We sell early-learning toys and want a tabletop drawing robot shaped like a cat: it reads a picture card, says the word and draws the picture.
We are a plastics moulder with our own toolroom, and assemble by hand.

1. Volume is 100,000 a year, at a factory cost of USD 14 or less without the cards.
2. Our moulds can take up to four side-pulls each. Assembly staff do not adjust or calibrate anything.
3. The body stands still and draws anywhere within an 80 mm circle on paper in front of it. Closed lines meet within 1 mm. Between strokes the nib clears the paper by at least 2 mm.
4. It uses our washable marker: 10 mm barrel, 93 mm long, 5 g, no more than 7 mm across over the 19 mm nearest the tip. A child changes it without tools.
5. It tells apart our 100 cards, each 54 × 86 × 0.5 mm. We print them ourselves. The picture stays in view during drawing.
6. A child can start or pause a drawing, repeat the word, and switch the robot on or off.
7. It draws no more than 5 W from its battery, plays for four hours on a charge, and charges from USB-C in a room at up to 35 °C.
8. As packed, the body is no more than 150 mm across and 140 mm high without a card. The whole robot weighs no more than 600 g. Anything that reaches beyond the body packs separately or folds in, and a parent fits it without tools.
9. The pen end takes a 0.5 N upward push, anywhere in the circle, without damage and without tipping the robot.
10. It is for children of three and over, and must pass EN 71-1 and ASTM F963 with their abuse tests. No wire may run outside the body.

---

**1. What the pen asks for**

I place the 80 mm circle from 85 to 165 mm ahead of the body's axis. The pen then needs two driven directions and a lift. The marker weighs only 5 g, so nib drag, play and droop set the design.

**2. Two arms that meet at the pen**

- An X-Y gantry needs two travels of 80 mm over the paper, with rails outside a 150 mm body.
- A single jointed arm needs a motor at its elbow, unless a belt and its pulleys are added. At 41 g and 83 mm out, that motor adds 0.041 × 9.81 × 83 = 33 N·mm of drooping moment, and its wires leave the body.
- A five-bar linkage keeps both motors inside, so I choose it.

The shoulders stand at x −13, y ±28. Each elbow lies 69 mm out and 46.5 mm ahead of its shoulder, a crank of 83.2 mm, and each forearm is 110 mm long. With shoulder travel from −30° to 50°, the pen reaches 173 mm ahead. Both forearms turn about the marker's own axis, so the nib lies where the linkage puts it.

**3. Shoulder drives without calibration**

A small servo with a dead band of half a degree would lose 0.7 mm at each elbow, most of the 1 mm allowed. A 5 V geared stepper moves the elbow 0.13 mm per half-step. It gives 34 N·mm, and one type serves all three axes, which suits the cost aim.

- A light spring pulls each arm back with 6 to 11 N·mm and holds the gears on one flank.
- At the near edge of the circle the pen moves 83.2 × sin 62° / sin 124° = 89 mm per radian of one shoulder; the worst point on the circle is about 90.
- Nib drag may therefore reach (34 − 11) / 90 = 0.26 N, before journal friction. That margin is thin.
- At power-on each arm sweeps forward against the end of its slit. This replaces encoders and hand setting.

**4. Lifting the whole carriage**

- A lifter at the pen needs wires outside.
- A carriage hinged at its rear, x −34, lifts the pen at 85 mm only 119/199 = 60% as far as at 165 mm, and leans the marker.
- A carriage that slides straight up lifts equally everywhere.

It rises 7.5 mm between strokes and has 8 mm up and 3.5 mm down in all. A third stepper turns an acetal cam with its nose 16 mm from the shaft. The moving weight is about 1.66 N (estimate). The bias spring carries 0.85 N of it at drawing height and about 0.63 N at 4 mm up, where the motor needs most: (1.66 − 0.63) × 12.9 = 13 N·mm plus friction.

Two 4 mm steel pins guide the carriage. The main pin has both round lands, 36.5 mm apart, and stands at most 19 mm from the cam's nose. At a friction of 0.2 the jamming ratio is 2 × 0.2 × 19 / 36.5 = 0.21, well below 1. The other pin runs in an oblong land and stops the carriage turning.

**5. Arms that pack apart**

The arms are moulded ABS, 11 mm wide and 5 to 5.6 mm thick, with two grooves underneath. Metal arms would droop less, but add bought parts and joints to the cost.

Each arm divides just outside the body. An 8° wedge seats on its flanks without play, a key stops it going in upside down, and a captive M16 × 1.5 collar draws it home by hand.

With the whole 0.5 N on one arm at 165 mm ahead, the moment at the shoulder is 0.5 × 180 = 90 N·mm. Taken on the weakest grooved bar section, about 24 mm³, that is 4 MPa.

The elbows are greased 12 mm journals with 0.15 mm of play. Moulded journals replace bearings.

**6. Holding the marker**

The right forearm's 15.3 mm sleeve passes through the left forearm's ring, and a pen tube is welded to its foot. A conical seat stops the marker 19 mm above its tip, so a child sets the height by pushing it down. A stretched O-ring holds it by friction. A tall cap covers the marker's end and locks with a short turn.

**7. Reading 100 cards**

A tag of one cent in each card would add a dollar per set. Printed bars add nothing. Eight infrared sensors read them at once, which gives 2⁸ − 2 = 254 codes without all-dark and all-light. The card stands upright in the crown, with its upper 62 mm in view for the picture.

**8. A shell that opens at the arms**

The shell parts at z 56, within the arm openings (z 47 to 65), so these need no side-pulls. The head dome uses all four: face, speaker grille and two sides. The side cups are separate pieces.

**9. Power and wires**

One 2,400 mAh cell holds 3.7 × 2.4 = 8.9 Wh. A second would add 47 g and need the lift motor's room. To spare the cell, the controller switches the lift motor off while the nib is down, which saves 1 / 0.85 = 1.2 W. Its gears then hold the carriage against (1.66 − 0.85) × 15 = 12 N·mm. Charging is held to 0.5 A to limit the heat of a linear charger.

The shoulder leads rise through a slot in the carriage, pass under hooks and bow freely to the main board, which takes up the lift. The lift and power leads lie in channels on the wall. The head's three leads have slack turns, so the head can be laid aside. All plugs are keyed.

**Making**

- Shells, arms, chassis, cradle, buttons and pocket: injection-moulded ABS. At 100,000 a year the moulds pay back.
- Inner arm: parted on its middle plane, with one slide for the wedge's socket.
- Collar: threaded core, unscrewed while notches hold the rim.
- Lift cam: moulded acetal, which slides well on the ABS pad.
- Guide pins: cold-headed steel, nickel plated. Springs: coiled stainless wire.
- Base pad, cell pad and cards: die-cut.
- Bought: three steppers, cell, speaker, switches, connectors, marker, O-ring and screws.

**Assembly and service**

1. Screw the shoulder motors under the cradle, press on the inner arms, hook on the springs and close the cover.
2. Fit the lift motor, cam and bias spring to the chassis. Lower the carriage and press in the pins.
3. Put the charge board and cell in the lower shell, then the mechanism, then the main board.
4. Fit the head's parts, plug in its three leads, close the shell with four screws from below and stick on the pad.
5. Build the arm set and pack it apart. The parent tightens two collars.

Changing the cell means removing twelve screws, the main board and the mechanism. I accept that to save a hatch and its parts.

**Check against the brief**

1. Cost: not costed, so USD 14 isn't shown; parts, moulding and assembly time have to be priced before release, with the changes of points 7 and 10. One motor type, moulded journals and no encoders serve it. The volume suits the moulds.
2. Side-pulls: met, four at most. No adjustment: met by the stops and the marker's seat.
3. Circle: met; the shoulders stay between about −12° and 46°. Drag: to be tested against 0.26 N. Closing within 1 mm: to be tested with the release of point 10 fitted, as its play and the journals' add up. Nib clearance: to be tested; estimated droop of up to 4.5 mm leaves 3 mm of the 7.5.
4. Marker: met; the bore is 10.2 mm for the 10 mm barrel, the opening below it 7.6 mm for the 7 mm nose, and a child pulls it out against about 1 N.
5. Cards: met, 254 codes.
6. Controls: met, three buttons.
7. Power: not yet shown. Motors 3 W / 0.85, speaker 0.5 W and logic 0.4 W make 4.4 W of the 5 W, before the losses of the amplifier and regulator; these have to be worked out and the full draw measured. With the lift motor off they make 2 / 0.85 + 0.5 + 0.4 = 3.3 W; that its gears hold the carriage is to be tested. Four hours: missed in steady drawing, which lasts from 8.9 / 4.4 = 2.0 to 8.9 / 3.3 = 2.7 hours, longest when the nib seldom lifts; it needs an average of 2.2 W, so it holds only with pauses between drawings, and that is to be tested. A question to the buyer: may pauses fill over a third of the four hours, and over half with pictures of many short strokes? If not, it needs a second cell, at more cost, and a new place for the lift motor; that gives 2 × 8.9 / 4.4 = 4.0 hours with all motors on, without reserve for those losses or for ageing, and 2 × 8.9 / 3.3 = 5.4 with the lift motor off, so its running time is to be tested too. Charging at 35 °C: to be tested.
8. Size: met, 130 mm across with the stubs folded forward and 125 mm high. Mass: met, 518 g. Fitting without tools: met.
9. Push: met for strength, at 4 MPa against a yield of about 40 MPa for ABS, though the arms bend about 3 mm (estimate). Tipping: met, 0.5 × 195 = 98 N·mm against 5.1 × 30 = 153.
10. Wires: met; every lead stays inside the shell, and the arms carry none. Abuse tests: still to be run on the body, buttons and pen cap, and missed at the arms. At 16 N on an elbow the inner arm sees 16 × 47 / 24 = 31 MPa in bending, plus twist, which is close to yield. Slender arms are my trade-off here, but a snapped one can cut a child. Before approval the coupling outside the body must become a release that lets go well below 16 N on the elbow and goes back by hand; its force has to be worked out and proved in the abuse tests, and it may add play at the nib. The model doesn't have this release yet, nor the changes that point 7 names for a second cell: it still has the screwed collar and one cell.

design.py (build123d, millimetres) builds the pieces and their assembly, and ends with product, the parts list, where each made piece names the folder of its shop programs. Its other words: bodies: what moves as one, the first standing still; joins: how the copies of a body hold; joints: a tree, each at 0 in the pose drawn; after: joints that move first; holds_by: the pair that keeps a setting, or hand, or load; stops: copies that meet at the end of a range; loops: pins that close a linkage; followers: pushed along until they touch; springs: their two ends; cables: drawn only; order: each copy with the way it comes from, and how far; show: about six seconds of the product at work; comes_out: pulls right out; beside: lies by the product; yearly: how many are made in a year; spec: the ratings, loads, sizes and flows of such a product; drives: what moves each axis; tools: tool points with their payload. Part 1 of 3:

FILE: design.py
"""Card-reading cat drawing robot: a five-bar pen arm on a lifting carriage, in a moulded two-part shell.

x points ahead of the face, y to the robot's left, z up from the table. The shells and what is
fixed in them have their origin on the body's axis, at the table.
"""

from functools import cache
from math import acos, asin, atan2, cos, degrees, hypot, radians, sin, sqrt, tan

from build123d import *


LEFT_ANGLE, RIGHT_ANGLE = 6, 34
SWEEP = (-30, 50)  # travel of a shoulder
LIFT, DROP, HOP = 8, 3.5, 7.5  # carriage travel above and below drawing height, and its rise between strokes

# Shell
WALL = 2.3
DRAFT = 0.6
SEAM = 56
DOME = ((55, SEAM), (54.8, 67), (54.5, 77), (53.8, 85.5), (52.7, 90.5), (50.9, 95.5), (46.2, 103.5), (40, 110.3), (32, 116), (22, 120.3), (10, 122.8), (0, 123.4))
TUB = ((55, SEAM), (54.8, 43), (54.4, 30.5), (53.2, 20.5), (50.6, 13.5), (45.1, 6.5), (38.3, 2.5), (30, 0.5))
LIP_R, LIP_H, LIP_PLAY, LIP_KEY = 53.8, 2, 0.1, 4  # step joint at the seam, and the key that clocks it
SLOT_X, SLOT_Z, SLOT_R = (-37.5, 24), (47, 65), 1.5
FACE_Z, FACE_W, FACE_H, FACE_RISE = 83.5, 79, 49, 0.4
EYE_Y, EYE_Z, EYE_D, LENS_D, EYE_T, EYE_SINK = 16, 87.5, 20, 12, 1.4, 1
DISC_X = 32
DISC = ((0, -1), (5.3, -1), (5.3, -0.6), (3.9, 0.8), (3, 0.8), (2.2, 1.6), (0, 1.8))
EAR_X, EAR_T, EAR_DRAFT = 7, 4.4, 2
EAR = ((46, 101), (45.7, 113), (44.6, 119.3), (40.5, 122.5), (35, 120.6), (28, 113.5))
CUP_X, CUP_Z, CUP_WALL = -6.6, 70, 1.6
CUP_STEPS = ((20.2, 59, 2.4), (14.8, 62, 1.8), (12.3, 64.8, 1.6))  # radius, outer face, edge radius
CUP_ROOT = 46  # where the first step starts, inside the dome
CUP_PEGS, PEG_D = ((CUP_X - 5, 74), (CUP_X + 5, 74)), 2
GRILLE_Z = 73.5
GRILLE = ((0, 1, 1.3), (2.8, 8, 1.2), (5.5, 16, 1.2), (8.3, 24, 1.2), (11.1, 24, 1.9))  # radius, holes, diameter
PORT_Z, PORT_W, PORT_H, PORT_X, PORT_BACK = 20, 17, 7, -50.1, -49.1  # recess for a USB-C plug
LAMP_Y = 6.6
CLIP_GAP, CLIP_RIB, CLIP_TOP, CLIP_Y = 2.6, 1, 50, 12  # channels on the wall that pinch a five-wire lead
PAD_W, PAD_R, PAD_T = 60, 24, 1

# Buttons and card
BUTTON_X, BUTTON_Y, BUTTON_PLAY, BUTTON_WALL = 6.6, 22, 0.25, 1.2
BIG_W, BIG_R, BIG_PROUD = 26, 9.5, 1.6
SMALL_L, SMALL_W, SMALL_PROUD = 10.4, 8.4, 1.1
BUTTON_Z, BUTTON_FREE = 113.5, 0.4  # top of a button's flange, and its free lift, so that no switch is held down
GUIDE_Z = BUTTON_Z + BUTTON_FREE
BIG_STROKE, SMALL_STROKE = 0.6, 0.45  # then a button's feet stand on the board, and spare its switch
BIG_FEET = (3.7, 4.8)  # close beside the switch, so that a press at the large button's rim clicks it before a foot lands
CARD_X, CARD_W, CARD_H, CARD_T, CARD_R, CARD_Z = -18.7, 54, 86, 0.5, 3, 99.5
MOUTH_W, MOUTH_T = 58, 1.8
POCKET_GAP, POCKET_T, POCKET_W, POCKET_Z = 1.2, 1.6, 69, (97.8, 109.5)
POCKET_BACK, POCKET_FRONT = CARD_X - POCKET_GAP / 2, CARD_X + POCKET_GAP / 2
POCKET_TAB_Z, POCKET_TAB_T = 107, 2
SENSORS, SENSOR_PITCH, SENSOR_Z = 8, 6.4, 104.3

# Arms; lengths along an inner arm count from its shoulder
SHOULDER_X, SHOULDER_Y, ARM_Z = -13, 28, 54
ELBOW_OUT, ELBOW_AHEAD, FOREARM = 69, 46.5, 110
ARM_W, INNER_T, CURVED_T, FORE_T = 11, 5, 5.6, 5.5
GROOVE_W, GROOVE_RIB, GROOVE_ROOF = 2.3, 1.8, 3.3  # two grooves under each bar, with a rib between them
INNER_ROOT = 22  # an inner arm is solid so far out, where it is bent most
BEND_AT, BEND_R = 56.5, 18
COLLAR_AT, COLLAR_L, COLLAR_STEP, COLLAR_D, COLLAR_NECK = 43.4, 13.2, 7.6, 18.6, 16
COLLAR_NOTCH, STUB_BACK = (1.2, 0.8), 13.1  # two notches in the collar's rim, and the ring behind the stub's thread
THREAD_D, THREAD_PITCH, THREAD_BORE = 16, 1.5, 14.4  # M16 x 1.5, and the collar's bore across its crests
STUB_AT, THREAD_END, JOINT_AT, HEAD_AT, LUG_AT, HEAD_END = 43.7, 48.6, 49.2, 49.5, 50.9, 56.2
HEAD_D, HEAD_H, LUG_SPAN = 13, 12, 14.1  # the head is oval, and its lugs pass inside the thread's crests
TONGUE_W, TONGUE_T, TONGUE_L, TONGUE_TAPER = 10.4, 5.2, 4.3, 8  # a wedge, which the collar draws home on its flanks
KEY_W, KEY_TOP = 2, 4  # a rib on the wedge, so that the arm set cannot go on upside down
HUB_D, HUB_JOURNAL, HUB_PLAY = 12, 7.5, 0.3
TAIL, TAIL_W, HOOK_PEG = 11.5, 4.4, 2.2  # the lever behind each hub that its spring pulls on
ELBOW_D, ELBOW_CAP_D, ELBOW_CAP_H, ELBOW_CAP_GRIP, ELBOW_CAP_PRESS = 16, 9, 5, 4.3, 0.1
JOURNAL_D, JOURNAL_L, ELBOW_FLOOR, ELBOW_POST, ELBOW_WEB = 12, 2.6, 1.8, 4, 1.6  # the post's top counts from the curved arm's middle
ELBOW_SCREW_L, ELBOW_FLANGE = 5, (6.5, 0.6)  # washer-head screw under the cap
RUN = 0.2  # clearance of moulded guides
PIVOT, FIT = 0.15, 0.1  # of the greased shoulder and elbow journals, and of a moulded bore on steel or on a peg
END_PLAY = 0.1  # under an elbow screw's flange; it is set by two steps of about 1 mm, which moulding holds closely
FORE_Z = CURVED_T / 2 + FORE_T / 2  # forearms above and below the curved arms
SEAT_FLOOR = ELBOW_POST - END_PLAY - FORE_Z  # of the elbow cap's seat, from a forearm's middle
RING_PLAY = 0.1  # over and under the left forearm's ring, whose longer stack scatters more
LEFT_RING_TOP = 2 * FORE_Z - FORE_T / 2 - RING_PLAY
RING_D, RING_RECESS, RING_MOUTH = 21, 0.6, 11
BAYONET_R, BAYONET_AT, BAYONET_ARC = (6.8, 9.2), 28, 70  # the two slots in the pen ring
BAYONET_DEPTH, BAYONET_LIP, BAYONET_TURN, HOOK_R = 3.6, 1.4, 32, (7.9, 9)
HOOK_DEPTH, HOOK_L, HOOK_GAP, LEG_W = 3.4, 4, (1.15, 1.75), 4.4  # a wedge of 8.5 degrees, which locks itself under the lip
SLEEVE_D, SLEEVE_FOOT = 15.3, 46.2  # the pen joint's journal
RIM_D, RIM_TOP = 17.6, 48.6  # the pen tube's rim centres it on the sleeve, and keeps the weld's flash from the journal
RING_STEP = RIM_TOP + 0.4 - ARM_Z + FORE_Z  # in the left ring's bore, from the forearm's middle
DIRECTOR_R, DIRECTOR_H = 6.7, 0.3  # the ridge that melts in the ultrasonic weld
GRIP_BORE, GRIP_CORD, GLAND_D, GLAND_W = 9.6, 1.2, 12.4, 1.4  # O-ring; it seals nothing, and holds the marker with about 1 N by its stretch alone
FLANGE_SLOTS = ((7.5, 9.3), 90, 50, 0.9)  # under the pen tube's flange: radii, middle, arc, depth
TUBE_Z, TUBE_D, FLANGE_T = 16, (12.9, 13.8), 2
TUBE_FLANGE_Z = ARM_Z - FORE_Z - FORE_T / 2 - RING_PLAY
PEN_D, PEN_NOSE, PEN_SHOULDER, PEN_EDGE, PEN_BARREL, PEN_TOP = 10, 7, 19, 0.4, 87, 93
PEN_CAP_H, PEN_CAP_D, PEN_CAP_WALL = 44, (18.6, 14.5), 1.5
PEN_CAP_AT = (-55, 52)

# Carriage and lift
PLATE, ROOT_R = 1.8, 0.6
DRUM_R, DRUM_X = 48, (-34, 40)
DECK_Z, SKIRT_Z, COVER_Z, COVER_TOP = 48, 38.5, 58.1, 66
BEARING_TOP, BEARING_LAND = 73, 3
MOTOR_TURN = 20
BUSH_D, BUSH_FOOT, BUSH_TOP, BUSH_LAND, BUSH_FLOAT = 7.4, 32.5, 72, 3, 0.8
COVER_PEGS, COVER_PEG_D, DRIVER_D = ((33, 0), (-28, 0)), 3, 6
LEAD_SLOT, LEAD_HOOKS = (17, 9), ((2, 18), (-2, -18))  # the shoulder leads rise through the slot, and each passes under a hook on its own side
HOOK_ROOM, HOOK_WALL = 3.4, 1.4
STEADY_PIN, MAIN_PIN = (10.5, 35), (14, -27.5)  # the main pin stands beside the cam's nose, and the other only stops the carriage turning
PIN_D, PIN_L, PIN_HEAD = 4, 62, (6.6, 1.6)
PIN_POINT, PIN_KNURL, PIN_PRESS, PIN_GRIP = (0.4, 0.7), 10, 0.06, 5
PIN_FOOT, KNOCK_OUT = BUSH_TOP + LIFT - PIN_L, 2.2
SPRING_D, SPRING_WIRE, SPRING_COILS, SPRING_FREE = 9.3, 0.55, 21, 38
PULL_D, PULL_WIRE, PULL_COILS, PULL_FREE = 3.8, 0.3, 40, 14  # the shoulder springs; the free length leaves out the hooks
PULL_ANCHOR, PULL_Z = (25, 15), 56
FLOOR_Z, LINER_R, LINER_X = 23.2, (48.4, 52.3), (-37, 36)
SPRING_FITTED = DECK_Z - FLOOR_Z - PLATE
LIFT_X, LIFT_Z, LIFT_WALL, LIFT_WALL_W = 17, 38, 2, 45
CAM_REACH, CAM_HUB, CAM_NOSE, CAM_PAD, CAM_KEEPER = 16, 4.5, 3, 1.5, 3
CELL_X, CELL_Z, CELL_D, CELL_L = -8, 13.4, 18.6, 69  # 18650 cell with its protection board
CELL_BAY = (19, 70.4)  # takes the largest such cell, 18.8 x 70
FOAM, FOAM_R, FOAM_SINK = (12, 50, 1.5), 1, 0.6  # squeezed 27 % on the cell
SPEAKER_X = -49.6

# Screws, as the y > 0 one of each pair
SCREW, SCREW_L, PILOT, PILOT_L, CLEAR, BOSS_D = 2.2, 9.5, 1.7, 8.6, 2.5, 4.6
MOTOR_SCREW, MOTOR_PILOT, MOTOR_BOSS, MOTOR_BOSS_L = 3.5, 2.8, 7, 9.4
WELL_D, WELL_WALL, WELL_DRAFT = 4.7, 1.3, 0.7  # each shell screw goes up through the lower shell and a column of the chassis
WELL_SEAT, WELL_TOP, WELL_RIM = 88, 90, 92  # the screw's head, the dome's boss, and the rim that leads the boss in
POST_D, POST_BORE = 6.3, 3.9  # the main board's hollow posts
SHELL_SCREWS = ((20.5, 35.3), (-39.3, 20))
CHASSIS_SCREWS = ((21.5, 25.8), (-22, 36))
COVER_SCREWS = ((33, 12), (-28, 7))
POCKET_SCREWS = ((-27, 12),)
READER_SCREW_Y, READER_SCREW_Z = 31, 102

# Boards: the face that carries the sockets (for the main board, its underside), the outline and the screws
BOARD_T = 1.6
MAIN_Z, MAIN_X, MAIN_W, MAIN_SCREWS = 83, (-34, 34.5), 62, ((30.5, 27), (-27, 28))
KEYS_Z, KEYS_X, KEYS_W, KEYS_SCREWS = 104.4, (-7.5, 20.7), 54, ((17.4, 21), (-4.2, 21))
CHARGE_Z, CHARGE_X, CHARGE_W, CHARGE_SCREWS = 18.4, (-48.8, -21), 28, ((-40.5, 10.6),)
CHARGE_NOSE = (3.5, 16)  # the tongue that reaches the port
READER_X, READER_Z, READER_W = POCKET_FRONT + POCKET_T + 0.4 + BOARD_T, (92.4, 108.6), 69
USB_X, USB_W, USB_H, USB_L = -50, 8.9, 3.2, 6.8  # USB Type-C receptacle
SERIES = {"PH": (2, 3.9, 4.5, 0.55, 6, 8, 0.75), "XH": (2.5, 4.9, 5.75, 0.5, 7, 9.8, 0.95)}  # JST: pitch, ends, depth, offset, height, mated height, hole
PLUG_GRIP = 0.04  # a plug over its socket
SOCKETS = {  # board, series, ways, middle of the pin row on the board, turn
    "left motor": ("main", "XH", 5, (6, 22), 180),
    "right motor": ("main", "XH", 5, (6, -22), 0),
    "lift motor": ("main", "XH", 5, (24, 0), 90),
    "power in": ("main", "PH", 5, (-30, 9), 270),
    "speaker": ("main", "PH", 2, (-30, -10), 270),
    "keys in": ("main", "PH", 4, (30, 15), 90),
    "reader in": ("main", "PH", 6, (30, -15.5), 90),
    "keys out": ("keys", "PH", 4, (-3.5, -9), 270),
    "reader out": ("reader", "PH", 6, (-14, 95), 180),
    "cell": ("charge", "PH", 3, (-24.7, 8), 90),
    "power out": ("charge", "PH", 5, (-24.7, -5), 90),
}

# Geared can stepper, 5 V, 1:64
CAN_D, CAN_H, CAN_OFFSET = 28, 19, 8
EAR_PITCH, MOTOR_EAR_W, MOTOR_EAR_T, MOTOR_EAR_HOLE = 35, 7, 0.8, 4.2
NOSE_D, NOSE_H, NOSE_HOLE = 9, 1.5, 9.5
SHAFT_D, SHAFT_L, FLATS, FLATS_L = 5, 10, 3, 6
SHAFT_PRESS, FLATS_PRESS = 0.02, 0.04  # of a hub, on the round and across the flats
CRUSH, CRUSH_W, CRUSH_AT = 0.22, 0.8, 1.2  # four crush ribs, which still bite on flats 0.1 under size
SHAFT_LEAD = 0.3  # chamfer of the shaft's tip and of a seat's mouth
SHAFT_ROOM = 0.5  # a hub's seat runs on so far past the shaft's tip
HOOD_W, HOOD_OUT, LEAD_UP = 14.6, 17, 4
MOTOR_TORQUE, MOTOR_SPEED = 0.034, 90

# Loudspeaker 28 x 5 and tactile switch 6 x 6 x 5
SPEAKER_D, SPEAKER_H, SPEAKER_RIM, SPEAKER_GASKET, SPEAKER_SHEET = 28, 5, 2, 0.6, 0.5
SPEAKER_TRAY, SPEAKER_FLOOR, SPEAKER_CUP, SPEAKER_VENT = 2.6, 22, 13.5, 2.2
SPEAKER_PADS = [(x, -(SPEAKER_FLOOR + SPEAKER_CUP) / 4) for x in (-1.35, 1.35)]
SWITCH_W, SWITCH_H, SWITCH_BODY, SWITCH_PLUNGER, SWITCH_SPAN, SWITCH_LEGS = 6, 5, 3.5, 3.5, 9, 4.5
SWITCH_TRAVEL = 0.6  # it clicks at 0.25, and its soft actuator gives the rest

BASE = (Align.CENTER, Align.CENTER, Align.MIN)
CUT = Mode.SUBTRACT
SIDES = (1, -1)  # left, right


# ---------------------------------------------------------------- layout

def pairs(spots):
    """Each spot and its mirror image across the robot's middle."""
    return [(x, side * y) for x, y in spots for side in SIDES]


def lean(height, draft=DRAFT):
    return abs(height) * tan(radians(draft))


def heading(v):
    return degrees(atan2(v.Y, v.X))


def arm_place(side, angle):
    """Frame of an upper arm: on its shoulder, x outward along the inner arm."""
    return Location((SHOULDER_X, side * SHOULDER_Y, ARM_Z), (0, 0, side * (90 - angle)))


def elbow_at(side, angle):
    return (arm_place(side, angle) * Pos(ELBOW_OUT, -side * ELBOW_AHEAD)).position


def pen_at(left, right):
    """Where the forearms meet, at the arms' height."""
    a, b = elbow_at(1, left), elbow_at(-1, right)
    span = a - b
    return (a + b) / 2 + Vector(span.Y, -span.X).normalized() * sqrt(FOREARM**2 - span.length**2 / 4)


def arm_angle(side, x, y):
    """The shoulder angle that brings the pen to x, y."""
    ahead, out, crank = x - SHOULDER_X, side * y - SHOULDER_Y, hypot(ELBOW_OUT, ELBOW_AHEAD)
    far = hypot(ahead, out)
    return degrees(atan2(ahead, out) - acos((crank**2 + far**2 - FOREARM**2) / (2 * crank * far)) - atan2(ELBOW_AHEAD, ELBOW_OUT))


def cam_angle(rise):
    """The cam's angle above level with the carriage so far above drawing height."""
    return degrees(asin((DECK_Z - CAM_PAD + rise - LIFT_Z - CAM_NOSE) / CAM_REACH))


def pull_ends(side):
    """A shoulder spring's ends, on the inner arm's peg and on the cradle's."""
    tail = (arm_place(side, LEFT_ANGLE if side > 0 else RIGHT_ANGLE) * Pos(-TAIL, 0, PULL_Z - ARM_Z)).position
    anchor = Vector(PULL_ANCHOR[0], side * PULL_ANCHOR[1], PULL_Z)
    inward = (anchor - tail).normalized() * HOOK_PEG / 2
    return tail + inward, anchor - inward


def pull_length(side):
    tail, anchor = pull_ends(side)
    return (anchor - tail).length


MOTOR_PLACES = [Location((SHOULDER_X, side * SHOULDER_Y, DECK_Z), (0, 0, 90 - side * (90 - MOTOR_TURN))) for side in SIDES]
LIFT_PLACE = Plane((LIFT_X, 0, LIFT_Z), x_dir=(0, -1, 0), z_dir=(-1, 0, 0)).location
MOTOR_EARS = [(side * EAR_PITCH / 2, -CAN_OFFSET) for side in SIDES]
DECK_SCREWS = [tuple((place * Pos(*ear)).position)[:2] for place in MOTOR_PLACES for ear in MOTOR_EARS]
SHOULDERS = pairs([(SHOULDER_X, SHOULDER_Y)])
PINS = [STEADY_PIN, MAIN_PIN]
CHASSIS_PILOTS = pairs(SHELL_SCREWS)[1:3]  # two opposite wells locate the chassis
BUTTONS = [(BUTTON_X, 0), *pairs([(BUTTON_X, BUTTON_Y)])]
READER_SCREWS = [(side * READER_SCREW_Y, READER_SCREW_Z) for side in SIDES]
SENSOR_SPOTS = [((k - (SENSORS - 1) / 2) * SENSOR_PITCH, SENSOR_Z) for k in range(SENSORS)]
SWITCH_TOP = KEYS_Z + BOARD_T + SWITCH_H
BOARD_PLACES = {  # a board's sockets stand on its upper face
    "main": Pos(0, 0, MAIN_Z),
    "keys": Location((0, 0, KEYS_Z + BOARD_T), (180, 0, 0)),
    "reader": Plane.YZ.offset(READER_X - BOARD_T).location,
    "charge": Pos(0, 0, CHARGE_Z - BOARD_T),
}


def socket_place(name):
    board, _, _, (x, y), turn = SOCKETS[name]
    return BOARD_PLACES[board] * Location((x, y, BOARD_T), (0, 0, turn))


def pin_row(series, ways):
    return [((k - (ways - 1) / 2) * SERIES[series][0], 0) for k in range(ways)]


# ---------------------------------------------------------------- features

def posts(spots, d, start, end, draft=DRAFT, plane=Plane.XY, mode=Mode.ADD):
    """Round posts or holes square to a plane, d across at start; they narrow toward end by the draft."""
    with Locations(*[plane.location * Location((x, y, start), (0 if end > start else 180, 0, 0)) for x, y in spots]):
        if draft:
            Cone(d / 2, d / 2 - lean(end - start, draft), abs(end - start), align=BASE, mode=mode)
        else:
            Cylinder(d / 2, abs(end - start), align=BASE, mode=mode)


def holes(spots, d, start, end, plane=Plane.XY):
    posts(spots, d, start, end, 0, plane, CUT)


def pilots(spots, start, way, d=PILOT, depth=PILOT_L):
    """Drafted holes for tapping screws, up (1) or down (-1), d across where the thread grips."""
    posts(spots, d + 2 * lean(depth / 2), start, start + way * depth, mode=CUT)


def rib(xs, ys, start, end, draft=DRAFT, plane=Plane.XY, mode=Mode.ADD):
    """A rectangular rib or pocket, xs by ys at start; it narrows toward end by the draft."""
    long, wide, less, way = abs(xs[1] - xs[0]), abs(ys[1] - ys[0]), lean(end - start, draft), 1 if end > start else -1
    with Locations(plane.location * Location((sum(xs) / 2, sum(ys) / 2, (start + end) / 2), (90 * way, 0, 0))):
        Wedge(long, abs(end - start), wide, less, less, long - less, wide - less, mode=mode)


def turned(points, place=Location(), mode=Mode.ADD):
    """A profile of (radius, height) corners, turned about the z axis of a place."""
    with BuildPart() as solid:
        with BuildSketch(Plane.YZ):
            Polygon(*points, align=None)
        revolve(axis=Axis.Z)
    add(solid.part.moved(place), mode=mode)


def shaft_seat(start, end):
    """The hole that grips a motor shaft: a funnel turns the flats into line and leads them on between the crush ribs."""
    r, flat, mouth = (SHAFT_D - SHAFT_PRESS) / 2, (FLATS - CRUSH) / 2, SHAFT_D / 2 + SHAFT_LEAD
    with BuildPart() as funnel:
        with BuildSketch(Plane.YZ):
            Polygon((0, start), (mouth, start), (flat, start + mouth - flat), (flat, end), (0, end), align=None)
            mirror(about=Plane.YZ)
        extrude(amount=SHAFT_D, both=True)
        turned([(0, start), (mouth, start), (r, start + 2 * SHAFT_LEAD), (r, end), (0, end)], mode=Mode.INTERSECT)
    add(funnel.part, mode=CUT)
    with BuildSketch(Plane.XY.offset(start)) as between_ribs:
        Circle(r)
        Rectangle(SHAFT_D, FLATS - FLATS_PRESS, mode=Mode.INTERSECT)
        with GridLocations(2 * CRUSH_AT, 0, 2, 1):
            Rectangle(CRUSH_W, SHAFT_D, mode=CUT)
    extrude(between_ribs.sketch, amount=end - start, mode=CUT)


def sectors(centre, radii, middle, arc, start, end):
    """Two opposite stretches of a ring; they narrow toward end by the draft."""
    with BuildPart() as stretches:
        with BuildSketch(Plane((centre, 0, start))):
            Circle(radii[1])
            Circle(radii[0], mode=CUT)
            with BuildSketch(mode=Mode.INTERSECT):
                for turn in (middle, middle + 180):
                    Polygon((0, 0), *[(RING_D * cos(radians(a)), RING_D * sin(radians(a))) for a in (turn - arc / 2, turn + arc / 2)], align=None)
        extrude(amount=end - start, taper=DRAFT)
    return stretches.part


def bar(path, thickness):
    """An arm's bar: flat above and below, with round flanks."""
    with BuildSketch(Plane(path @ 0, x_dir=Vector(0, 0, 1).cross(path % 0), z_dir=path % 0)) as section:
        SlotOverall(ARM_W, thickness)
    sweep(section.sketch, path)


def grooves(path, thickness):
    """The two drafted grooves in a bar's underside."""
    low, high = -thickness / 2 - 0.2, thickness / 2 - GROOVE_ROOF
    near, far, less = GROOVE_RIB / 2, GROOVE_RIB / 2 + GROOVE_W, lean(high - low, 3)
    for side in SIDES:
        with BuildSketch(Plane(path @ 0, x_dir=Vector(0, 0, 1).cross(path % 0), z_dir=path % 0)) as section:
            Polygon(*[(side * y, z) for y, z in ((near, low), (far, low), (far - less, high), (near + less, high))][::side], align=None)
        sweep(section.sketch, path, mode=CUT)


# ---------------------------------------------------------------- shell

@cache
def meridian(rows):
    way = 1 if rows[-1][1] > SEAM else -1
    return Edge.make_spline([Vector(r, z) for r, z in rows], [Vector(-0.016, way), Vector(-1, 0)]), way


@cache
def skin(rows, inset=0.0, past=0.0):
    """The solid dome or tub, smaller by inset all round, and carried on so far past the seam."""
    curve, way = meridian(rows)
    points = [curve @ (k / 20) + (curve % (k / 20)).rotate(Axis.Z, 90 * way) * inset for k in range(21)]
    first, last = (rows[0][0] - inset, SEAM), (rows[-1][0], points[-1].Y)
    with BuildPart() as solid:
        with BuildSketch(Plane.YZ):
            with BuildLine():
                Spline(first, *points[1:-1], last, tangents=[curve % 0, curve % 1])
                Polyline(*dict.fromkeys([last, (0, last[1]), (0, SEAM - way * past), (first[0], SEAM - way * past), first]))
            make_face()
        revolve(axis=Axis.Z)
    return solid.part


def on_dome(y, x=None, z=None):
    """A place on the dome's outside, given by y and either x or z; its z axis is the outward normal."""
    curve = meridian(DOME)[0]
    miss = (lambda t: abs((curve @ t).Y - z)) if x is None else (lambda t: abs((curve @ t).X - hypot(x, y)))
    t = min((k / 1000 for k in range(1001)), key=miss)
    (r, height, _), way = curve @ t, curve % t
    return Rot(0, 0, degrees(asin(y / r))) * Location((r, 0, height), (0, degrees(atan2(way.Y, -way.X)), 0))


EYE_PLACES = [on_dome(side * EYE_Y, z=EYE_Z) * Pos(0, 0, -EYE_SINK) for side in SIDES]


@cache
def arm_slots():
    """The openings for the arms, widest at the seam."""
    (back, front), (low, high) = SLOT_X, SLOT_Z
    less = lean(high - SEAM, 1)
    with BuildPart() as slots:
        with BuildSketch(Plane.XZ) as outline:
            Polygon((back, SEAM), (back + less, low), (front - less, low), (front, SEAM), (front - less, high), (back + less, high), align=None)
            fillet([v for v in outline.vertices() if v.Y != SEAM], SLOT_R)
        extrude(amount=100, both=True)
    return slots.part


def lip_key(grow):
    """Cuts the room of the key in the front of the seam; its flanks lead it in."""
    half, top = LIP_KEY / 2 + grow, SEAM + LIP_H + 0.3
    with BuildSketch(Plane.YZ.offset(LIP_R - WALL)) as key:
        Polygon((-half, SEAM), (half, SEAM), (half + 0.8, top), (-half - 0.8, top), align=None)
    extrude(key.sketch, amount=2 * WALL, mode=CUT)


def button_outline(big, level, grow=0.0, at=(0, 0)):
    """A button's plan at the foot of its guide, larger by grow all round."""
    with BuildSketch(Plane.XY.offset(level)) as outline:
        with Locations(at):
            if big:
                RectangleRounded(BIG_W + 2 * grow, BIG_W + 2 * grow, BIG_R + grow)
            else:
                Ellipse(SMALL_L / 2 + grow, SMALL_W / 2 + grow)
    return outline.sketch


def button_prism(big, start, end, grow, draft=DRAFT, at=(0, 0), mode=Mode.ADD):
    loft([button_outline(big, start, grow, at), button_outline(big, end, grow - lean(end - start, draft), at)], ruled=True, mode=mode)


@cache
def ear():
    """The left ear: a fin that thins toward its tip, with a rounded edge."""
    root = EAR[0][1]
    with BuildPart() as fin:
        with BuildSketch(Plane.YZ.offset(EAR_X)):
            with BuildLine():
                edge = Spline(*EAR, tangents=[(-0.02, 1), (-0.6, -0.8)])
                Polyline(EAR[-1], (EAR[-1][0], root), EAR[0])
            make_face()
        extrude(amount=EAR_T, both=True)
        rib((EAR_X - EAR_T / 2, EAR_X + EAR_T / 2), (20, 60), root, root + 25, EAR_DRAFT, mode=Mode.INTERSECT)
        fillet([e for e in fin.edges() if e.length > 0.9 * edge.length], 1.2)
        add(skin(DOME, WALL / 2), mode=CUT)
    return fin.part


@cache
def dome_fittings():
    """Bosses, ribs and guides that hang inside the dome."""
    top, rim = DOME[-1][1], SPEAKER_D / 2
    with BuildPart() as inside:
        posts(pairs(SHELL_SCREWS), BOSS_D - 0.2, WELL_TOP, top, -0.5)
        for x, y in pairs(SHELL_SCREWS):  # ties to the wall
            rib((hypot(x, y), 56), (-0.5, 0.5), WELL_RIM + 1, top, -0.5, Plane.XY.rotated((0, 0, degrees(atan2(y, x)))))
        posts(pairs(KEYS_SCREWS), BOSS_D, KEYS_Z + BOARD_T, top, -DRAFT)
        posts(pairs(POCKET_SCREWS), BOSS_D, POCKET_TAB_Z, top, -DRAFT)
        for k, spot in enumerate(BUTTONS):
            button_prism(k == 0, GUIDE_Z, top, BUTTON_PLAY + BUTTON_WALL, -DRAFT, spot)
        for side in SIDES:  # rails; the speaker slides up their grooves and wedges
            rib((-56, SPEAKER_X + 2.4), (side * (rim - 1.3), side * (rim + 1.4)), GRILLE_Z - 8, top, -0.5)
        add(skin(DOME, WALL / 2), mode=Mode.INTERSECT)
        with BuildPart(mode=CUT):
            with BuildSketch(Plane.YZ.offset(SPEAKER_X - 1)):
                with Locations((0, GRILLE_Z)):
                    Circle(rim + 0.05)
                    Polygon((-rim - 0.2, -10), (rim + 0.2, -10), (rim + 0.04, 0), (-rim - 0.04, 0), align=None)
            extrude(amount=4)
            slack = lean(12, 0.5)
            rib((SPEAKER_X - slack + 0.02, SPEAKER_X + SPEAKER_GASKET + SPEAKER_SHEET + slack - 0.02), (-20, 20), GRILLE_Z - 10, GRILLE_Z + 15, 0.5, mode=Mode.INTERSECT)
    return inside.part


def make_head_dome():
    top = DOME[-1][1]
    with BuildPart() as dome:
        with BuildSketch(Plane.YZ.offset(20)):  # the face, a raised oval
            with Locations((0, FACE_Z)):
                Ellipse(FACE_W / 2, FACE_H / 2)
        extrude(amount=40)
        add(skin(DOME, -FACE_RISE), mode=Mode.INTERSECT)
        add(skin(DOME))
        add(ear())
        add(ear().mirror(Plane.XZ))
        turned(DISC, on_dome(0, x=DISC_X))
        add(skin(DOME, WALL, 1), mode=CUT)
        with BuildPart(mode=CUT):  # the rebate, which leaves its key standing
            posts([(0, 0)], 2 * LIP_R + LIP_PLAY, SEAM, SEAM + LIP_H + 0.2, 0)
            lip_key(0)
        add(arm_slots(), mode=CUT)
        add(dome_fittings())
        for place in EYE_PLACES:
            turned([(0, 0), (EYE_D / 2 + 0.05, 0), (EYE_D / 2 + 1.5, 2.5), (0, 2.5)], place, CUT)
        for k, spot in enumerate(BUTTONS):
            button_prism(k == 0, GUIDE_Z, top + 2, BUTTON_PLAY, at=spot, mode=CUT)
        rib((CARD_X - MOUTH_T / 2, CARD_X + MOUTH_T / 2), (-MOUTH_W / 2, MOUTH_W / 2), POCKET_Z[1], top, -DRAFT, mode=CUT)
        for radius, count, d in GRILLE:
            ring = [(radius * cos(radians(360 * k / count)), GRILLE_Z + radius * sin(radians(360 * k / count))) for k in range(count)]
            posts(ring, d + 0.1, -56, SPEAKER_X - 0.5, 1, Plane.YZ, CUT)
        for side in SIDES:
            holes(CUP_PEGS, PEG_D + 0.1, side * 49, side * 56, Plane.XZ)
        for x, y in SHELL_SCREWS:  # cored right up to the wall, so that the crown does not sink
            pilots(pairs([(x, y)]), WELL_TOP, 1, PILOT - 0.06, (on_dome(y, x=x) * Pos(0, 0, -WALL)).position.Z - WELL_TOP - 1.5)
        pilots(pairs(KEYS_SCREWS), KEYS_Z + BOARD_T, 1)
        pilots(pairs(POCKET_SCREWS), POCKET_TAB_Z, 1, depth=SCREW_L - POCKET_TAB_T + 0.7)
    return dome.part


@cache
def tub_fittings():
    """Screw tubes, bosses and the cell's bed in the lower shell."""
    ledge, (bed, bay) = CHARGE_Z - BOARD_T, CELL_BAY
    with BuildPart() as inside:
        for y in (-24, 0, 24):
            rib((CELL_X - 11.5, CELL_X + 11.5), (y - 0.6, y + 0.6), CELL_Z - 2, 0, -DRAFT)
        holes([(CELL_X, CELL_Z + (bed - CELL_D) / 2)], bed, -30, 30, Plane.XZ)
        rib((-56, -47.5), (CLIP_Y + CLIP_GAP / 2, CLIP_Y + CLIP_GAP / 2 + CLIP_RIB), CLIP_TOP, 0, -0.5)  # the power lead's channel, with the speaker's rib
        for side in SIDES:
            rib((48.5, 56), (side * CLIP_GAP / 2, side * (CLIP_GAP / 2 + CLIP_RIB)), CLIP_TOP, 0, -0.5)  # the lift lead's channel
            rib((CELL_X - 6, CELL_X + 6), (side * bay / 2, side * (bay / 2 + 1.2)), CELL_Z, 0, -DRAFT)
            for x in (CELL_X - 4, CELL_X + 4):  # gussets, for the cell's weight in a fall
                rib((x - 0.6, x + 0.6), (side * (bay / 2 + 0.7), side * 52), CELL_Z - 0.5, 0, -DRAFT)
            rib((-56, SPEAKER_X + 1.2), (side * 9.5, side * 10.7), SEAM - 1, 0, -0.5)
            rib((SPEAKER_X - 1.2, SPEAKER_X + 1.2), (side * 9.5, side * 10.7), SEAM - 1, GRILLE_Z - sqrt((SPEAKER_D / 2) ** 2 - 9.5**2) - 0.1, 0.5)  # keeps the speaker in its rails
        rib((-56, PORT_BACK), (-9.8, 9.8), PORT_Z + PORT_H / 2 + 1.5, 8, -0.5)
        rib((-56, CHARGE_X[0] + 3), (-0.6, 0.6), ledge, 0, -DRAFT)  # under the USB socket
        posts(pairs(SHELL_SCREWS), WELL_D + 2 * WELL_WALL, FLOOR_Z, 0, -0.5)
        posts(pairs(CHASSIS_SCREWS), BOSS_D, FLOOR_Z, 0, -DRAFT)
        posts(pairs(CHARGE_SCREWS), BOSS_D, ledge, 0, -DRAFT)
        for y in (-11, 11):
            rib((CHARGE_X[1] - 9.5, CHARGE_X[1] - 7), (y - 0.6, y + 0.6), ledge, 0, -DRAFT)
        add(skin(TUB, WALL / 2, 12), mode=Mode.INTERSECT)
    return inside.part


def make_lower_shell():
    usb_z = CHARGE_Z + USB_H / 2
    with BuildPart() as shell:
        add(skin(TUB))
        posts([(0, 0)], 2 * LIP_R, SEAM, SEAM + LIP_H, 2)
        add(skin(TUB, WALL, LIP_H + 1), mode=CUT)
        lip_key(LIP_PLAY)
        add(arm_slots(), mode=CUT)
        add(tub_fittings())
        with BuildSketch():
            RectangleRounded(PAD_W + 0.4, PAD_W + 0.4, PAD_R + 0.2)
        extrude(amount=PAD_T, mode=CUT)
        posts(pairs(SHELL_SCREWS), WELL_D, FLOOR_Z, 0, -0.5, mode=CUT)
        pilots(pairs(CHASSIS_SCREWS), FLOOR_Z, -1)
        pilots(pairs(CHARGE_SCREWS), CHARGE_Z - BOARD_T, -1)
        with BuildSketch(Plane.YZ.offset(PORT_X)):
            with Locations((0, PORT_Z)):
                RectangleRounded(PORT_W, PORT_H, 1)
        extrude(amount=-5, taper=-1, mode=CUT)
        with BuildSketch(Plane.YZ.offset(PORT_X)):
            with Locations((0, usb_z)):
                SlotOverall(USB_W + 0.4, USB_H + 0.4)
            with Locations((LAMP_Y, usb_z)):
                Circle(0.75)
        extrude(amount=PORT_BACK - PORT_X + 0.2, mode=CUT)
    return shell.part


@cache
def cup_body(inset=0.0):
    """The left side cup as a solid: three arched steps, smaller by inset all round."""
    corners, start = [(0, CUP_ROOT - inset)], CUP_ROOT - inset
    for radius, face, _ in CUP_STEPS:
        corners += [(radius - inset, start), (radius - inset - lean(face - inset - start, 2), face - inset)]
        start = face - inset
    corners.append((0, start))
    with BuildPart() as cup:
        with BuildSketch(Plane.XY.offset(CUP_Z)) as half:
            Polygon(*corners, align=None)
            for corner, (_, _, edge) in zip(corners[2::2], CUP_STEPS):
                fillet(half.vertices().sort_by_distance(corner)[0], max(edge - inset, 0.4))
        revolve(axis=Axis((0, 0, CUP_Z), (0, -1, 0)), revolution_arc=180)
        extrude(half.sketch + half.sketch.mirror(Plane.YZ), amount=10, dir=(0, 0, -1))
        split(bisect_by=Plane((0, CUP_ROOT + 6, SLOT_Z[1] + inset), z_dir=(0, -lean(1), 1)))
    return cup.part.moved(Pos(CUP_X, 0))


def make_left_side_cup():
    with BuildPart() as cup:
        add(cup_body())
        add(cup_body(CUP_WALL), mode=CUT)
        add(skin(DOME), mode=CUT)
        posts(CUP_PEGS, PEG_D, -55, -CUP_STEPS[-1][1] + 1, -DRAFT, Plane.XZ)
        posts(CUP_PEGS, PEG_D, -55, -51.5, DRAFT, Plane.XZ)
    return cup.part


def make_right_side_cup():
    with BuildPart() as cup:
        add(make_left_side_cup())
        mirror(about=Plane.XZ, mode=Mode.REPLACE)
    return cup.part


def make_eye_ring():
    with BuildPart() as ring:
        turned([(LENS_D / 2 + 0.07, 0), (EYE_D / 2, 0), (EYE_D / 2 - 0.05, EYE_T), (EYE_D / 2 - 1.5, EYE_T), (LENS_D / 2 + 0.09, EYE_T - 0.4)])
        fillet(ring.edges().filter_by(GeomType.CIRCLE).group_by(Axis.Z)[-1].sort_by(SortBy.RADIUS)[-1], 0.5)
    return ring.part


def make_eye_lens():
    r, edge, crown = LENS_D / 2, EYE_T - 0.3, EYE_T + 0.3
    with BuildPart() as lens:
        with BuildSketch(Plane.YZ):
            with BuildLine():
                Polyline((0, crown), (0, 0), (r, 0), (r - 0.03, edge))
                TangentArc((0, crown), (r - 0.03, edge), tangent=(1, 0))
            make_face()
        revolve(axis=Axis.Z)
    return lens.part


def button(big, crown):
    """A hollow button under the given crown, with a flange that keeps it in, a stem on its switch and feet that stop it on the board."""
    foot, top, board, web = BUTTON_Z - BUTTON_WALL, DOME[-1][1] + 4, KEYS_Z + BOARD_T, (-BIG_FEET[1], BIG_FEET[1])
    with BuildPart() as key:
        button_prism(big, BUTTON_Z, top, 0)
        add(crown, mode=Mode.INTERSECT)
        fillet(key.faces().sort_by(Axis.Z)[-1].edges(), 0.6)
        extrude(button_outline(big, foot, 1.1), amount=BUTTON_WALL)
        with BuildPart(mode=CUT):
            button_prism(big, foot, top, -BUTTON_WALL - 0.1)
            if big:
                rib((-2.2, 2.2), (-0.6, 0.6), SWITCH_TOP, top, -DRAFT, mode=CUT)
                rib((-0.6, 0.6), web, SWITCH_TOP, top, -DRAFT, mode=CUT)
            else:
                posts([(0, 0)], 2.2, SWITCH_TOP, top, -DRAFT, mode=CUT)
            add(crown.moved(Pos(0, 0, -1.6)), mode=Mode.INTERSECT)
        if big:
            rib((-2.2, 2.2), (-0.6, 0.6), SWITCH_TOP, foot, -DRAFT)
            rib((-0.6, 0.6), web, SWITCH_TOP, foot, -DRAFT)
            for side in SIDES:
                rib((-0.6, 0.6), [side * y for y in BIG_FEET], SWITCH_TOP, board + BIG_STROKE)
        else:
            posts([(0, 0)], 2.2, SWITCH_TOP, foot, -DRAFT)
            rim = SMALL_L / 2 + 0.3
            for side in SIDES:
                rib((side * (rim - BUTTON_WALL), side * rim), (-1.1, 1.1), board + SMALL_STROKE, foot, -DRAFT)
    return key.part


@cache
def button_crown(big):
    """A ball that follows the dome over a button, in the button's own place."""
    radius = 78
    at = on_dome(0 if big else BUTTON_Y, x=BUTTON_X)
    out = Plane(at).z_dir if big else Vector(0, Plane(at).z_dir.Y, Plane(at).z_dir.Z).normalized()
    with BuildPart() as ball:
        with Locations(Vector(0, 0, at.position.Z) + out * ((BIG_PROUD if big else SMALL_PROUD) - radius)):
            Sphere(radius, rotation=(0, 90, 0))
    return ball.part


def make_large_button():
    return button(True, button_crown(True))


def make_small_button():
    return button(False, button_crown(False))


def make_base_pad():
    with BuildPart() as pad:
        with BuildSketch():
            RectangleRounded(PAD_W, PAD_W, PAD_R)
        extrude(amount=PAD_T)
    return pad.part


def make_card():
    with BuildPart() as card:
        with BuildSketch():
            RectangleRounded(CARD_W, CARD_H, CARD_R)
        extrude(amount=CARD_T)
    return card.part


def pocket_plate(face, way):
    """One wall of the card pocket, bevelled at the top to lead the card in."""
    (low, high), half = POCKET_Z, POCKET_W / 2
    with BuildSketch(Plane.YZ.offset(face)) as plate:
        Polygon((-half, low), (half, low), (half, high - 4), (half - 4.5, high), (4.5 - half, high), (-half, high - 4), align=None)
    extrude(plate.sketch, amount=POCKET_T, dir=(way, 0, 0))
    with BuildSketch(Plane.XZ) as bevel:
        Polygon((face, high - 2), (face + way * 0.7, high), (face, high), align=None)
    extrude(bevel.sketch, amount=CARD_W / 2 + 0.3, both=True, mode=CUT)


def make_pocket_back():
    (low, high), half, outer = POCKET_Z, CARD_W / 2 + 0.3, POCKET_BACK - POCKET_T
    with BuildPart() as back:
        pocket_plate(POCKET_BACK, -1)
        with BuildSketch(Plane.YZ.offset(POCKET_BACK)):  # the card's side guides and floor
            Polygon((0, low), (POCKET_W / 2, low), (POCKET_W / 2, high - 4), (POCKET_W / 2 - 4.5, high), (half + 1.5, high), (half, high - 2.5), (half, CARD_Z), (0, CARD_Z), align=None)
            mirror(about=Plane.YZ)
        extrude(amount=POCKET_GAP)
        posts(READER_SCREWS, BOSS_D + 0.2, outer, outer - 4, plane=Plane.YZ)
        holes(READER_SCREWS, PILOT, POCKET_FRONT, outer - 4, Plane.YZ)
        for x, y in pairs(POCKET_SCREWS):  # forked tabs for the screws into the dome
            more = lean(outer - x, 0.5)
            rib((y - 4.5, y + 4.5), (POCKET_TAB_Z - POCKET_TAB_T - more, POCKET_TAB_Z + more), outer, x - 3, 0.5, Plane.YZ)
            posts([(x, y)], CLEAR, POCKET_TAB_Z - 3, POCKET_TAB_Z + 1, 0, mode=CUT)
            rib((y - CLEAR / 2, y + CLEAR / 2), (POCKET_TAB_Z - 3, POCKET_TAB_Z + 1), x, x - 4, -1, Plane.YZ, CUT)
    return back.part


def make_pocket_front():
    outer = POCKET_FRONT + POCKET_T
    with BuildPart() as front:
        pocket_plate(POCKET_FRONT, 1)
        posts(READER_SCREWS, BOSS_D + 1, outer, READER_X - BOARD_T, plane=Plane.YZ)
        holes(READER_SCREWS, CLEAR, POCKET_FRONT, READER_X, Plane.YZ)
        with BuildSketch(Plane.YZ.offset(POCKET_FRONT)):  # a window for each sensor
            with Locations(*SENSOR_SPOTS):
                RectangleRounded(4.2, 4.4, 0.5)
        extrude(amount=POCKET_T, mode=CUT)
    return front.part


# ---------------------------------------------------------------- chassis, carriage and lift

@cache
def liner_span():
    """The stretch from back to front over which the chassis has side walls."""
    with BuildPart() as span:
        rib(LINER_X, (-70, 70), FLOOR_Z, SLOT_Z[0] + 1, 1)
    return span.part


def make_chassis():
    floor, top, (inner, outer) = FLOOR_Z + PLATE, SLOT_Z[0], LINER_R
    flare, ear_z, back = lean(top - floor, 1), LIFT_Z - CAN_OFFSET, LIFT_X - LIFT_WALL
    boss_end, stop = LIFT_X - MOTOR_BOSS_L, BUSH_FOOT - DROP
    with BuildPart() as chassis:
        turned([(0, FLOOR_Z), (inner + PLATE - 0.1, FLOOR_Z), (inner + PLATE + flare, top - PLATE), (outer, top - PLATE), (outer, top), (inner + flare, top), (inner, floor), (0, floor)])
        fillet([e for e in chassis.edges().filter_by(GeomType.CIRCLE) if abs(e.radius - inner) < 0.01], ROOT_R)
        add(liner_span(), mode=Mode.INTERSECT)
        posts(pairs(SHELL_SCREWS[1:]), 11, FLOOR_Z, floor)  # lugs under the rear columns
        with BuildSketch(Plane.XY.offset(FLOOR_Z)):
            with Locations((LIFT_X + 15, 0)):  # room for the lift motor
                Rectangle(30, LIFT_WALL_W + 1)
            with Locations((CHARGE_X[1] + 2 - 15, 0)):  # and for the charge board's plugs
                RectangleRounded(30, CHARGE_W, 3)
            with Locations(*pairs(CHASSIS_SCREWS)):
                Circle(CLEAR / 2)
        extrude(amount=PLATE, mode=CUT)
        tube = WELL_D + 2 * WELL_WALL
        posts(pairs(SHELL_SCREWS), tube - 0.1, WELL_RIM, floor, -WELL_DRAFT)  # columns up to the dome's bosses
        posts(CHASSIS_PILOTS, tube + 2.4, FLOOR_Z, FLOOR_Z - 1.6)
        posts(CHASSIS_PILOTS, tube + LIP_PLAY, FLOOR_Z, FLOOR_Z - 1.6, -8, mode=CUT)
        posts(pairs(SHELL_SCREWS), WELL_D, WELL_SEAT, FLOOR_Z, -WELL_DRAFT, mode=CUT)
        holes(pairs(SHELL_SCREWS), CLEAR, WELL_SEAT, WELL_TOP)
        posts(pairs(SHELL_SCREWS), BOSS_D, WELL_TOP, WELL_RIM, -15, mode=CUT)
        posts(pairs(MAIN_SCREWS), POST_D, MAIN_Z, floor, -DRAFT)
        posts(pairs(MAIN_SCREWS), POST_BORE, MAIN_Z - PILOT_L, FLOOR_Z, -DRAFT, mode=CUT)
        pilots(pairs(MAIN_SCREWS), MAIN_Z, -1)
        with BuildPart():  # the lift motor's wall, square on its front
            rib((back - 0.2, LIFT_X + 1), (-LIFT_WALL_W / 2, LIFT_WALL_W / 2), FLOOR_Z, LIFT_Z + 4)
            split(bisect_by=Plane.YZ.offset(LIFT_X), keep=Keep.BOTTOM)
        for side in SIDES:
            y = side * EAR_PITCH / 2
            rib((boss_end, back + 1), (y - MOTOR_BOSS / 2, y + MOTOR_BOSS / 2), floor, ear_z + MOTOR_BOSS / 2)
            rib((boss_end + PLATE, back + 0.5), (y - 1.8, y + 1.8), FLOOR_Z, ear_z - MOTOR_BOSS / 2 + 0.2, 2, mode=CUT)
            holes([(y, ear_z)], MOTOR_PILOT, LIFT_X, boss_end - 0.5, Plane.YZ)
        with BuildSketch(Plane.YZ.offset(back - 1)):  # the fork that takes the motor's nose
            with Locations((0, LIFT_Z)):
                Circle(NOSE_HOLE / 2)
                Polygon((-NOSE_HOLE / 2, 0), (NOSE_HOLE / 2, 0), (NOSE_HOLE / 2 + 0.3, 5), (-NOSE_HOLE / 2 - 0.3, 5), align=None)
        extrude(amount=LIFT_WALL + 2, mode=CUT)
        with BuildSketch(Plane.XY.offset(FLOOR_Z)):  # the cell pad's seat
            with Locations((CELL_X, 0)):
                RectangleRounded(FOAM[0] + 1, FOAM[1] + 1, FOAM_R + 0.5)
        extrude(amount=FOAM_SINK, mode=CUT)
        rib((MAIN_PIN[0] - 1, MAIN_PIN[0] + 2), (MAIN_PIN[1] + PIN_D / 2 + 1, -EAR_PITCH / 2 - 2.5), floor, stop - 1)  # ties the main pin's boss to that wall
        posts(PINS, BUSH_D + 0.5, floor, stop)  # the carriage's lower stops; the left one also centres the spring
        posts(PINS, BUSH_D + 1, FLOOR_Z, PIN_FOOT - PLATE)
        holes(PINS, PIN_D - PIN_PRESS, PIN_FOOT + PIN_GRIP, PIN_FOOT)
        posts(PINS, PIN_D - PIN_PRESS, PIN_FOOT + PIN_GRIP, stop, -DRAFT, mode=CUT)
        posts(PINS, PIN_D + 0.8, stop, stop - 0.5, 45, mode=CUT)
        holes(PINS, KNOCK_OUT, PIN_FOOT, PIN_FOOT - PLATE)
    return chassis.part


def drum_plan(level, inset):
    """The carriage's outline: round at the sides, flat in front and behind."""
    with BuildSketch(Plane.XY.offset(level)) as plan:
        Circle(DRUM_R - inset)
        with Locations((sum(DRUM_X) / 2, 0)):
            Rectangle(DRUM_X[1] - DRUM_X[0] - 2 * inset, 2 * DRUM_R, mode=Mode.INTERSECT)
    return plan.sketch


def drum_wall(start, end, floor):
    """A drafted wall round the carriage's outline, with a floor so thick at its start."""
    way, less = (1 if end > start else -1), lean(end - start)
    with BuildPart() as wall:
        loft([drum_plan(start, 0), drum_plan(end, less)], ruled=True)
        with BuildPart(mode=CUT) as room:
            loft([drum_plan(start + way * floor, PLATE), drum_plan(end, PLATE - less)], ruled=True)
            fillet(room.faces().sort_by(Axis.Z)[0 if way > 0 else -1].edges(), ROOT_R)
    add(wall.part)


def carriage_holes(start):
    """Ways through a plate for the chassis's columns and posts, the motor leads with their plugs, and a driver on the chassis screws."""
    holes(pairs(SHELL_SCREWS[:1]), WELL_D + 2 * WELL_WALL + 2.2, start, start + PLATE)
    holes(pairs(MAIN_SCREWS), POST_D + 2.1, start, start + PLATE)
    holes(pairs(CHASSIS_SCREWS), DRIVER_D, start, start + PLATE)
    with BuildSketch(Plane.XY.offset(start)) as slot:
        SlotOverall(*LEAD_SLOT, rotation=90)
    extrude(slot.sketch, amount=PLATE, mode=CUT)


def land(spots, d, start, high, lead):
    """A short bore, d across at its top, with a chamfer at its lower end."""
    posts(spots, d, start + high, start, -DRAFT, mode=CUT)
    posts(spots, d + 2 * lead, start, start + lead, 45, mode=CUT)

def make_cradle():
    deck, middle, sill = DECK_Z + PLATE, DECK_Z + PLATE / 2, ARM_Z - INNER_T / 2 - 0.3
    with BuildPart() as cradle:
        drum_wall(middle, COVER_Z, PLATE / 2)
        drum_wall(middle, SKIRT_Z, PLATE / 2)
        for side in SIDES:  # a slit for each arm; its front end is the homing stop
            ends = [arm_place(side, angle) * Pos(reach, way * -side * (ARM_W / 2 + 0.1)) for angle, way, reach in ((SWEEP[0], -1, 8), (SWEEP[0], -1, 60), (SWEEP[1], 1, 60), (SWEEP[1], 1, 8))]
            with BuildSketch(Plane.XY.offset(sill)):
                Polygon(*[tuple(end.position)[:2] for end in ends][::-side], align=None)
            extrude(amount=COVER_Z - sill + 1, taper=-1, mode=CUT)
        posts(SHOULDERS, HUB_D + 3.4, deck, sill)
        holes(SHOULDERS, HUB_D + PIVOT, deck, sill)
        posts(SHOULDERS, HUB_D + PIVOT + 0.6, sill, sill - 0.3, 45, mode=CUT)
        land(SHOULDERS, NOSE_D + FIT, DECK_Z, PLATE, 0.4)  # centres each motor under its hub
        posts(pairs([PULL_ANCHOR]), TAIL_W, ARM_Z, deck, -DRAFT)
        posts(pairs([PULL_ANCHOR]), HOOK_PEG, ARM_Z, COVER_Z - HUB_PLAY)  # the cover keeps the spring's hook on
        posts(DECK_SCREWS, MOTOR_BOSS, DECK_Z + MOTOR_BOSS_L, deck, -DRAFT)
        pilots(DECK_SCREWS, DECK_Z, 1, MOTOR_PILOT, MOTOR_BOSS_L)
        posts(pairs(COVER_SCREWS), BOSS_D, COVER_Z, deck, -DRAFT)
        pilots(pairs(COVER_SCREWS), COVER_Z, -1)
        posts(COVER_PEGS, COVER_PEG_D, COVER_Z + PLATE, deck, -DRAFT)
        posts(COVER_PEGS, COVER_PEG_D, COVER_Z + PLATE, COVER_Z + PLATE + 0.5, 45)
        posts(PINS, BUSH_D, DECK_Z, BUSH_FOOT)
        posts(PINS, BUSH_D + 0.2, deck, COVER_Z)
        rib((MAIN_PIN[0] - 5.2, MAIN_PIN[0] - 3), (MAIN_PIN[1] - 1, MAIN_PIN[1] + 2), deck, DECK_Z + MOTOR_BOSS_L - 1)  # ties the main bush to the motor's boss
        posts(PINS, PIN_D + 1, BUSH_FOOT + BUSH_LAND, COVER_Z, -0.5, mode=CUT)
        holes([MAIN_PIN], PIN_D + FIT, BUSH_FOOT, BUSH_FOOT + BUSH_LAND)  # the main pin's lower land
        posts([MAIN_PIN], PIN_D + FIT + 0.8, BUSH_FOOT + BUSH_LAND, BUSH_FOOT + BUSH_LAND - 0.4, 45, mode=CUT)
        with BuildSketch(Plane.XY.offset(BUSH_FOOT)):  # the other pin's only land is oblong, so that neither spacing nor lean can bind it
            with Locations(STEADY_PIN):
                SlotOverall(PIN_D + BUSH_FLOAT, PIN_D + FIT, rotation=90)
        extrude(amount=BUSH_LAND, mode=CUT)
        cam_face, track = LIFT_X - SHAFT_L, (-CAM_REACH - 2, -5)
        rib((cam_face - 1, cam_face + FLATS_L), track, DECK_Z, DECK_Z - CAM_PAD)  # the cam's pad
        rib((cam_face - 2.1, cam_face - 0.6), track, DECK_Z, DECK_Z - CAM_PAD - CAM_KEEPER)  # a lip that keeps the cam on its shaft
        carriage_holes(DECK_Z)
    return cradle.part


def hook_place(spot):
    """On the cover's plate, under the lead that a hook holds; x points to the hook's stem."""
    return Location((*spot, COVER_Z + PLATE), 0 if spot[0] > 0 else 180)


def hook_windows():
    """The room under each hook, and the window below it, by which it is moulded without a slide."""
    room = HOOK_ROOM / 2
    with BuildPart() as windows:
        for spot in LEAD_HOOKS:
            rib((-room, room), (-2.5, 2.5), -PLATE, HOOK_ROOM, 1, Plane(hook_place(spot)))
            rib((-room - HOOK_WALL - 0.5, room), (-2.5, 2.5), -PLATE, HOOK_ROOM - HOOK_WALL, 1, Plane(hook_place(spot)))
    return windows.part


def make_cradle_cover():
    plate, hook = COVER_Z + PLATE, HOOK_ROOM / 2 + HOOK_WALL
    with BuildPart() as cover:
        drum_wall(COVER_Z, COVER_TOP, PLATE)
        posts(SHOULDERS, HUB_JOURNAL + 4.2, plate, BEARING_TOP)  # towers, so that each hub's journals lie far apart
        posts(SHOULDERS, HUB_JOURNAL + PIVOT + 0.8, BEARING_TOP - BEARING_LAND, COVER_Z, -DRAFT, mode=CUT)
        land(SHOULDERS, HUB_JOURNAL + PIVOT, BEARING_TOP - BEARING_LAND, BEARING_LAND, 0.4)
        posts(PINS, BUSH_D + 0.4, plate, BUSH_TOP)
        posts([STEADY_PIN], PIN_D + 0.8, BUSH_TOP, COVER_Z, -DRAFT, mode=CUT)
        posts([MAIN_PIN], PIN_D + 0.8, BUSH_TOP - BUSH_LAND, COVER_Z, -DRAFT, mode=CUT)
        holes([MAIN_PIN], PIN_D + FIT, BUSH_TOP - BUSH_LAND, BUSH_TOP)  # the main pin's upper land
        posts([MAIN_PIN], PIN_D + FIT + 0.8, BUSH_TOP, BUSH_TOP - 0.4, 45, mode=CUT)
        for spot in LEAD_HOOKS:
            rib((-hook, hook), (-2, 2), 0, HOOK_ROOM + HOOK_WALL, 1, Plane(hook_place(spot)))
        add(hook_windows(), mode=CUT)
        holes(pairs(COVER_SCREWS), CLEAR, COVER_Z, plate)
        holes(COVER_PEGS, COVER_PEG_D + FIT, COVER_Z, plate)
        carriage_holes(COVER_Z)
    return cover.part


def cam_outline(level, inset):
    with BuildSketch(Plane.XY.offset(level)) as outline:
        slope = asin((CAM_HUB - CAM_NOSE) / CAM_REACH)
        flank = [(x + (r - inset) * sin(slope), (r - inset) * cos(slope)) for x, r in ((0, CAM_HUB), (CAM_REACH, CAM_NOSE))]
        with BuildLine():
            for side in SIDES:
                Line(*[(x, side * y) for x, y in flank])
            for (x, y), tip in zip(flank, (inset - CAM_HUB, CAM_REACH + CAM_NOSE - inset)):
                ThreePointArc((x, y), (tip, 0), (x, -y))
        make_face()
    return outline.sketch


def make_lift_cam():
    with BuildPart() as cam:
        loft([cam_outline(0, 0), cam_outline(FLATS_L, lean(FLATS_L))], ruled=True)
        with BuildPart(mode=CUT):  # coring
            loft([cam_outline(0, 1.5), cam_outline(FLATS_L - 1.5, 1.6)], ruled=True)
            posts([(0, 0)], 2 * CAM_HUB - 0.6, 0, FLATS_L, -1, mode=CUT)
        shaft_seat(0, FLATS_L)
    return cam.part


def make_guide_pin():
    """Headed, with a knurl at its tip; the origin is under the head."""
    (head, high), r, (taper, point) = PIN_HEAD, PIN_D / 2, PIN_POINT
    with BuildPart() as pin:
        turned([(0, -PIN_L), (r - taper, -PIN_L), (r, point - PIN_L), (r, 0), (head / 2, 0), (head / 2, high - taper), (head / 2 - taper, high), (0, high)])
    return pin.part


def make_bias_spring():
    with BuildPart() as spring:
        posts([(0, 0)], SPRING_D, 0, SPRING_FITTED, 0)
        holes([(0, 0)], SPRING_D - 2 * SPRING_WIRE, 0, SPRING_FITTED)
    return spring.part


def shoulder_spring(side):
    """Its hooks lie round the pegs."""
    with BuildPart() as spring:
        posts([(0, 0)], PULL_D, 0, pull_length(side), 0)
        holes([(0, 0)], PULL_D - 2 * PULL_WIRE, 0, pull_length(side))
    return spring.part


def make_left_shoulder_spring():
    return shoulder_spring(1)


def make_right_shoulder_spring():
    return shoulder_spring(-1)


def make_cell_pad():
    with BuildPart() as pad:
        with BuildSketch():
            RectangleRounded(*FOAM[:2], FOAM_R)
        extrude(amount=FOAM[2])
    return pad.part


# ---------------------------------------------------------------- arms

ALONG_X = Plane.YZ.location


def wedge(start, end, mode=Mode.ADD):
    """The coupling's square-edged wedge, from its thick end at start to its thin end."""
    more = lean(start - JOINT_AT, TONGUE_TAPER)
    rib((-TONGUE_W / 2 - more, TONGUE_W / 2 + more), (-TONGUE_T / 2 - more, TONGUE_T / 2 + more), start, end, TONGUE_TAPER, Plane.YZ, mode)
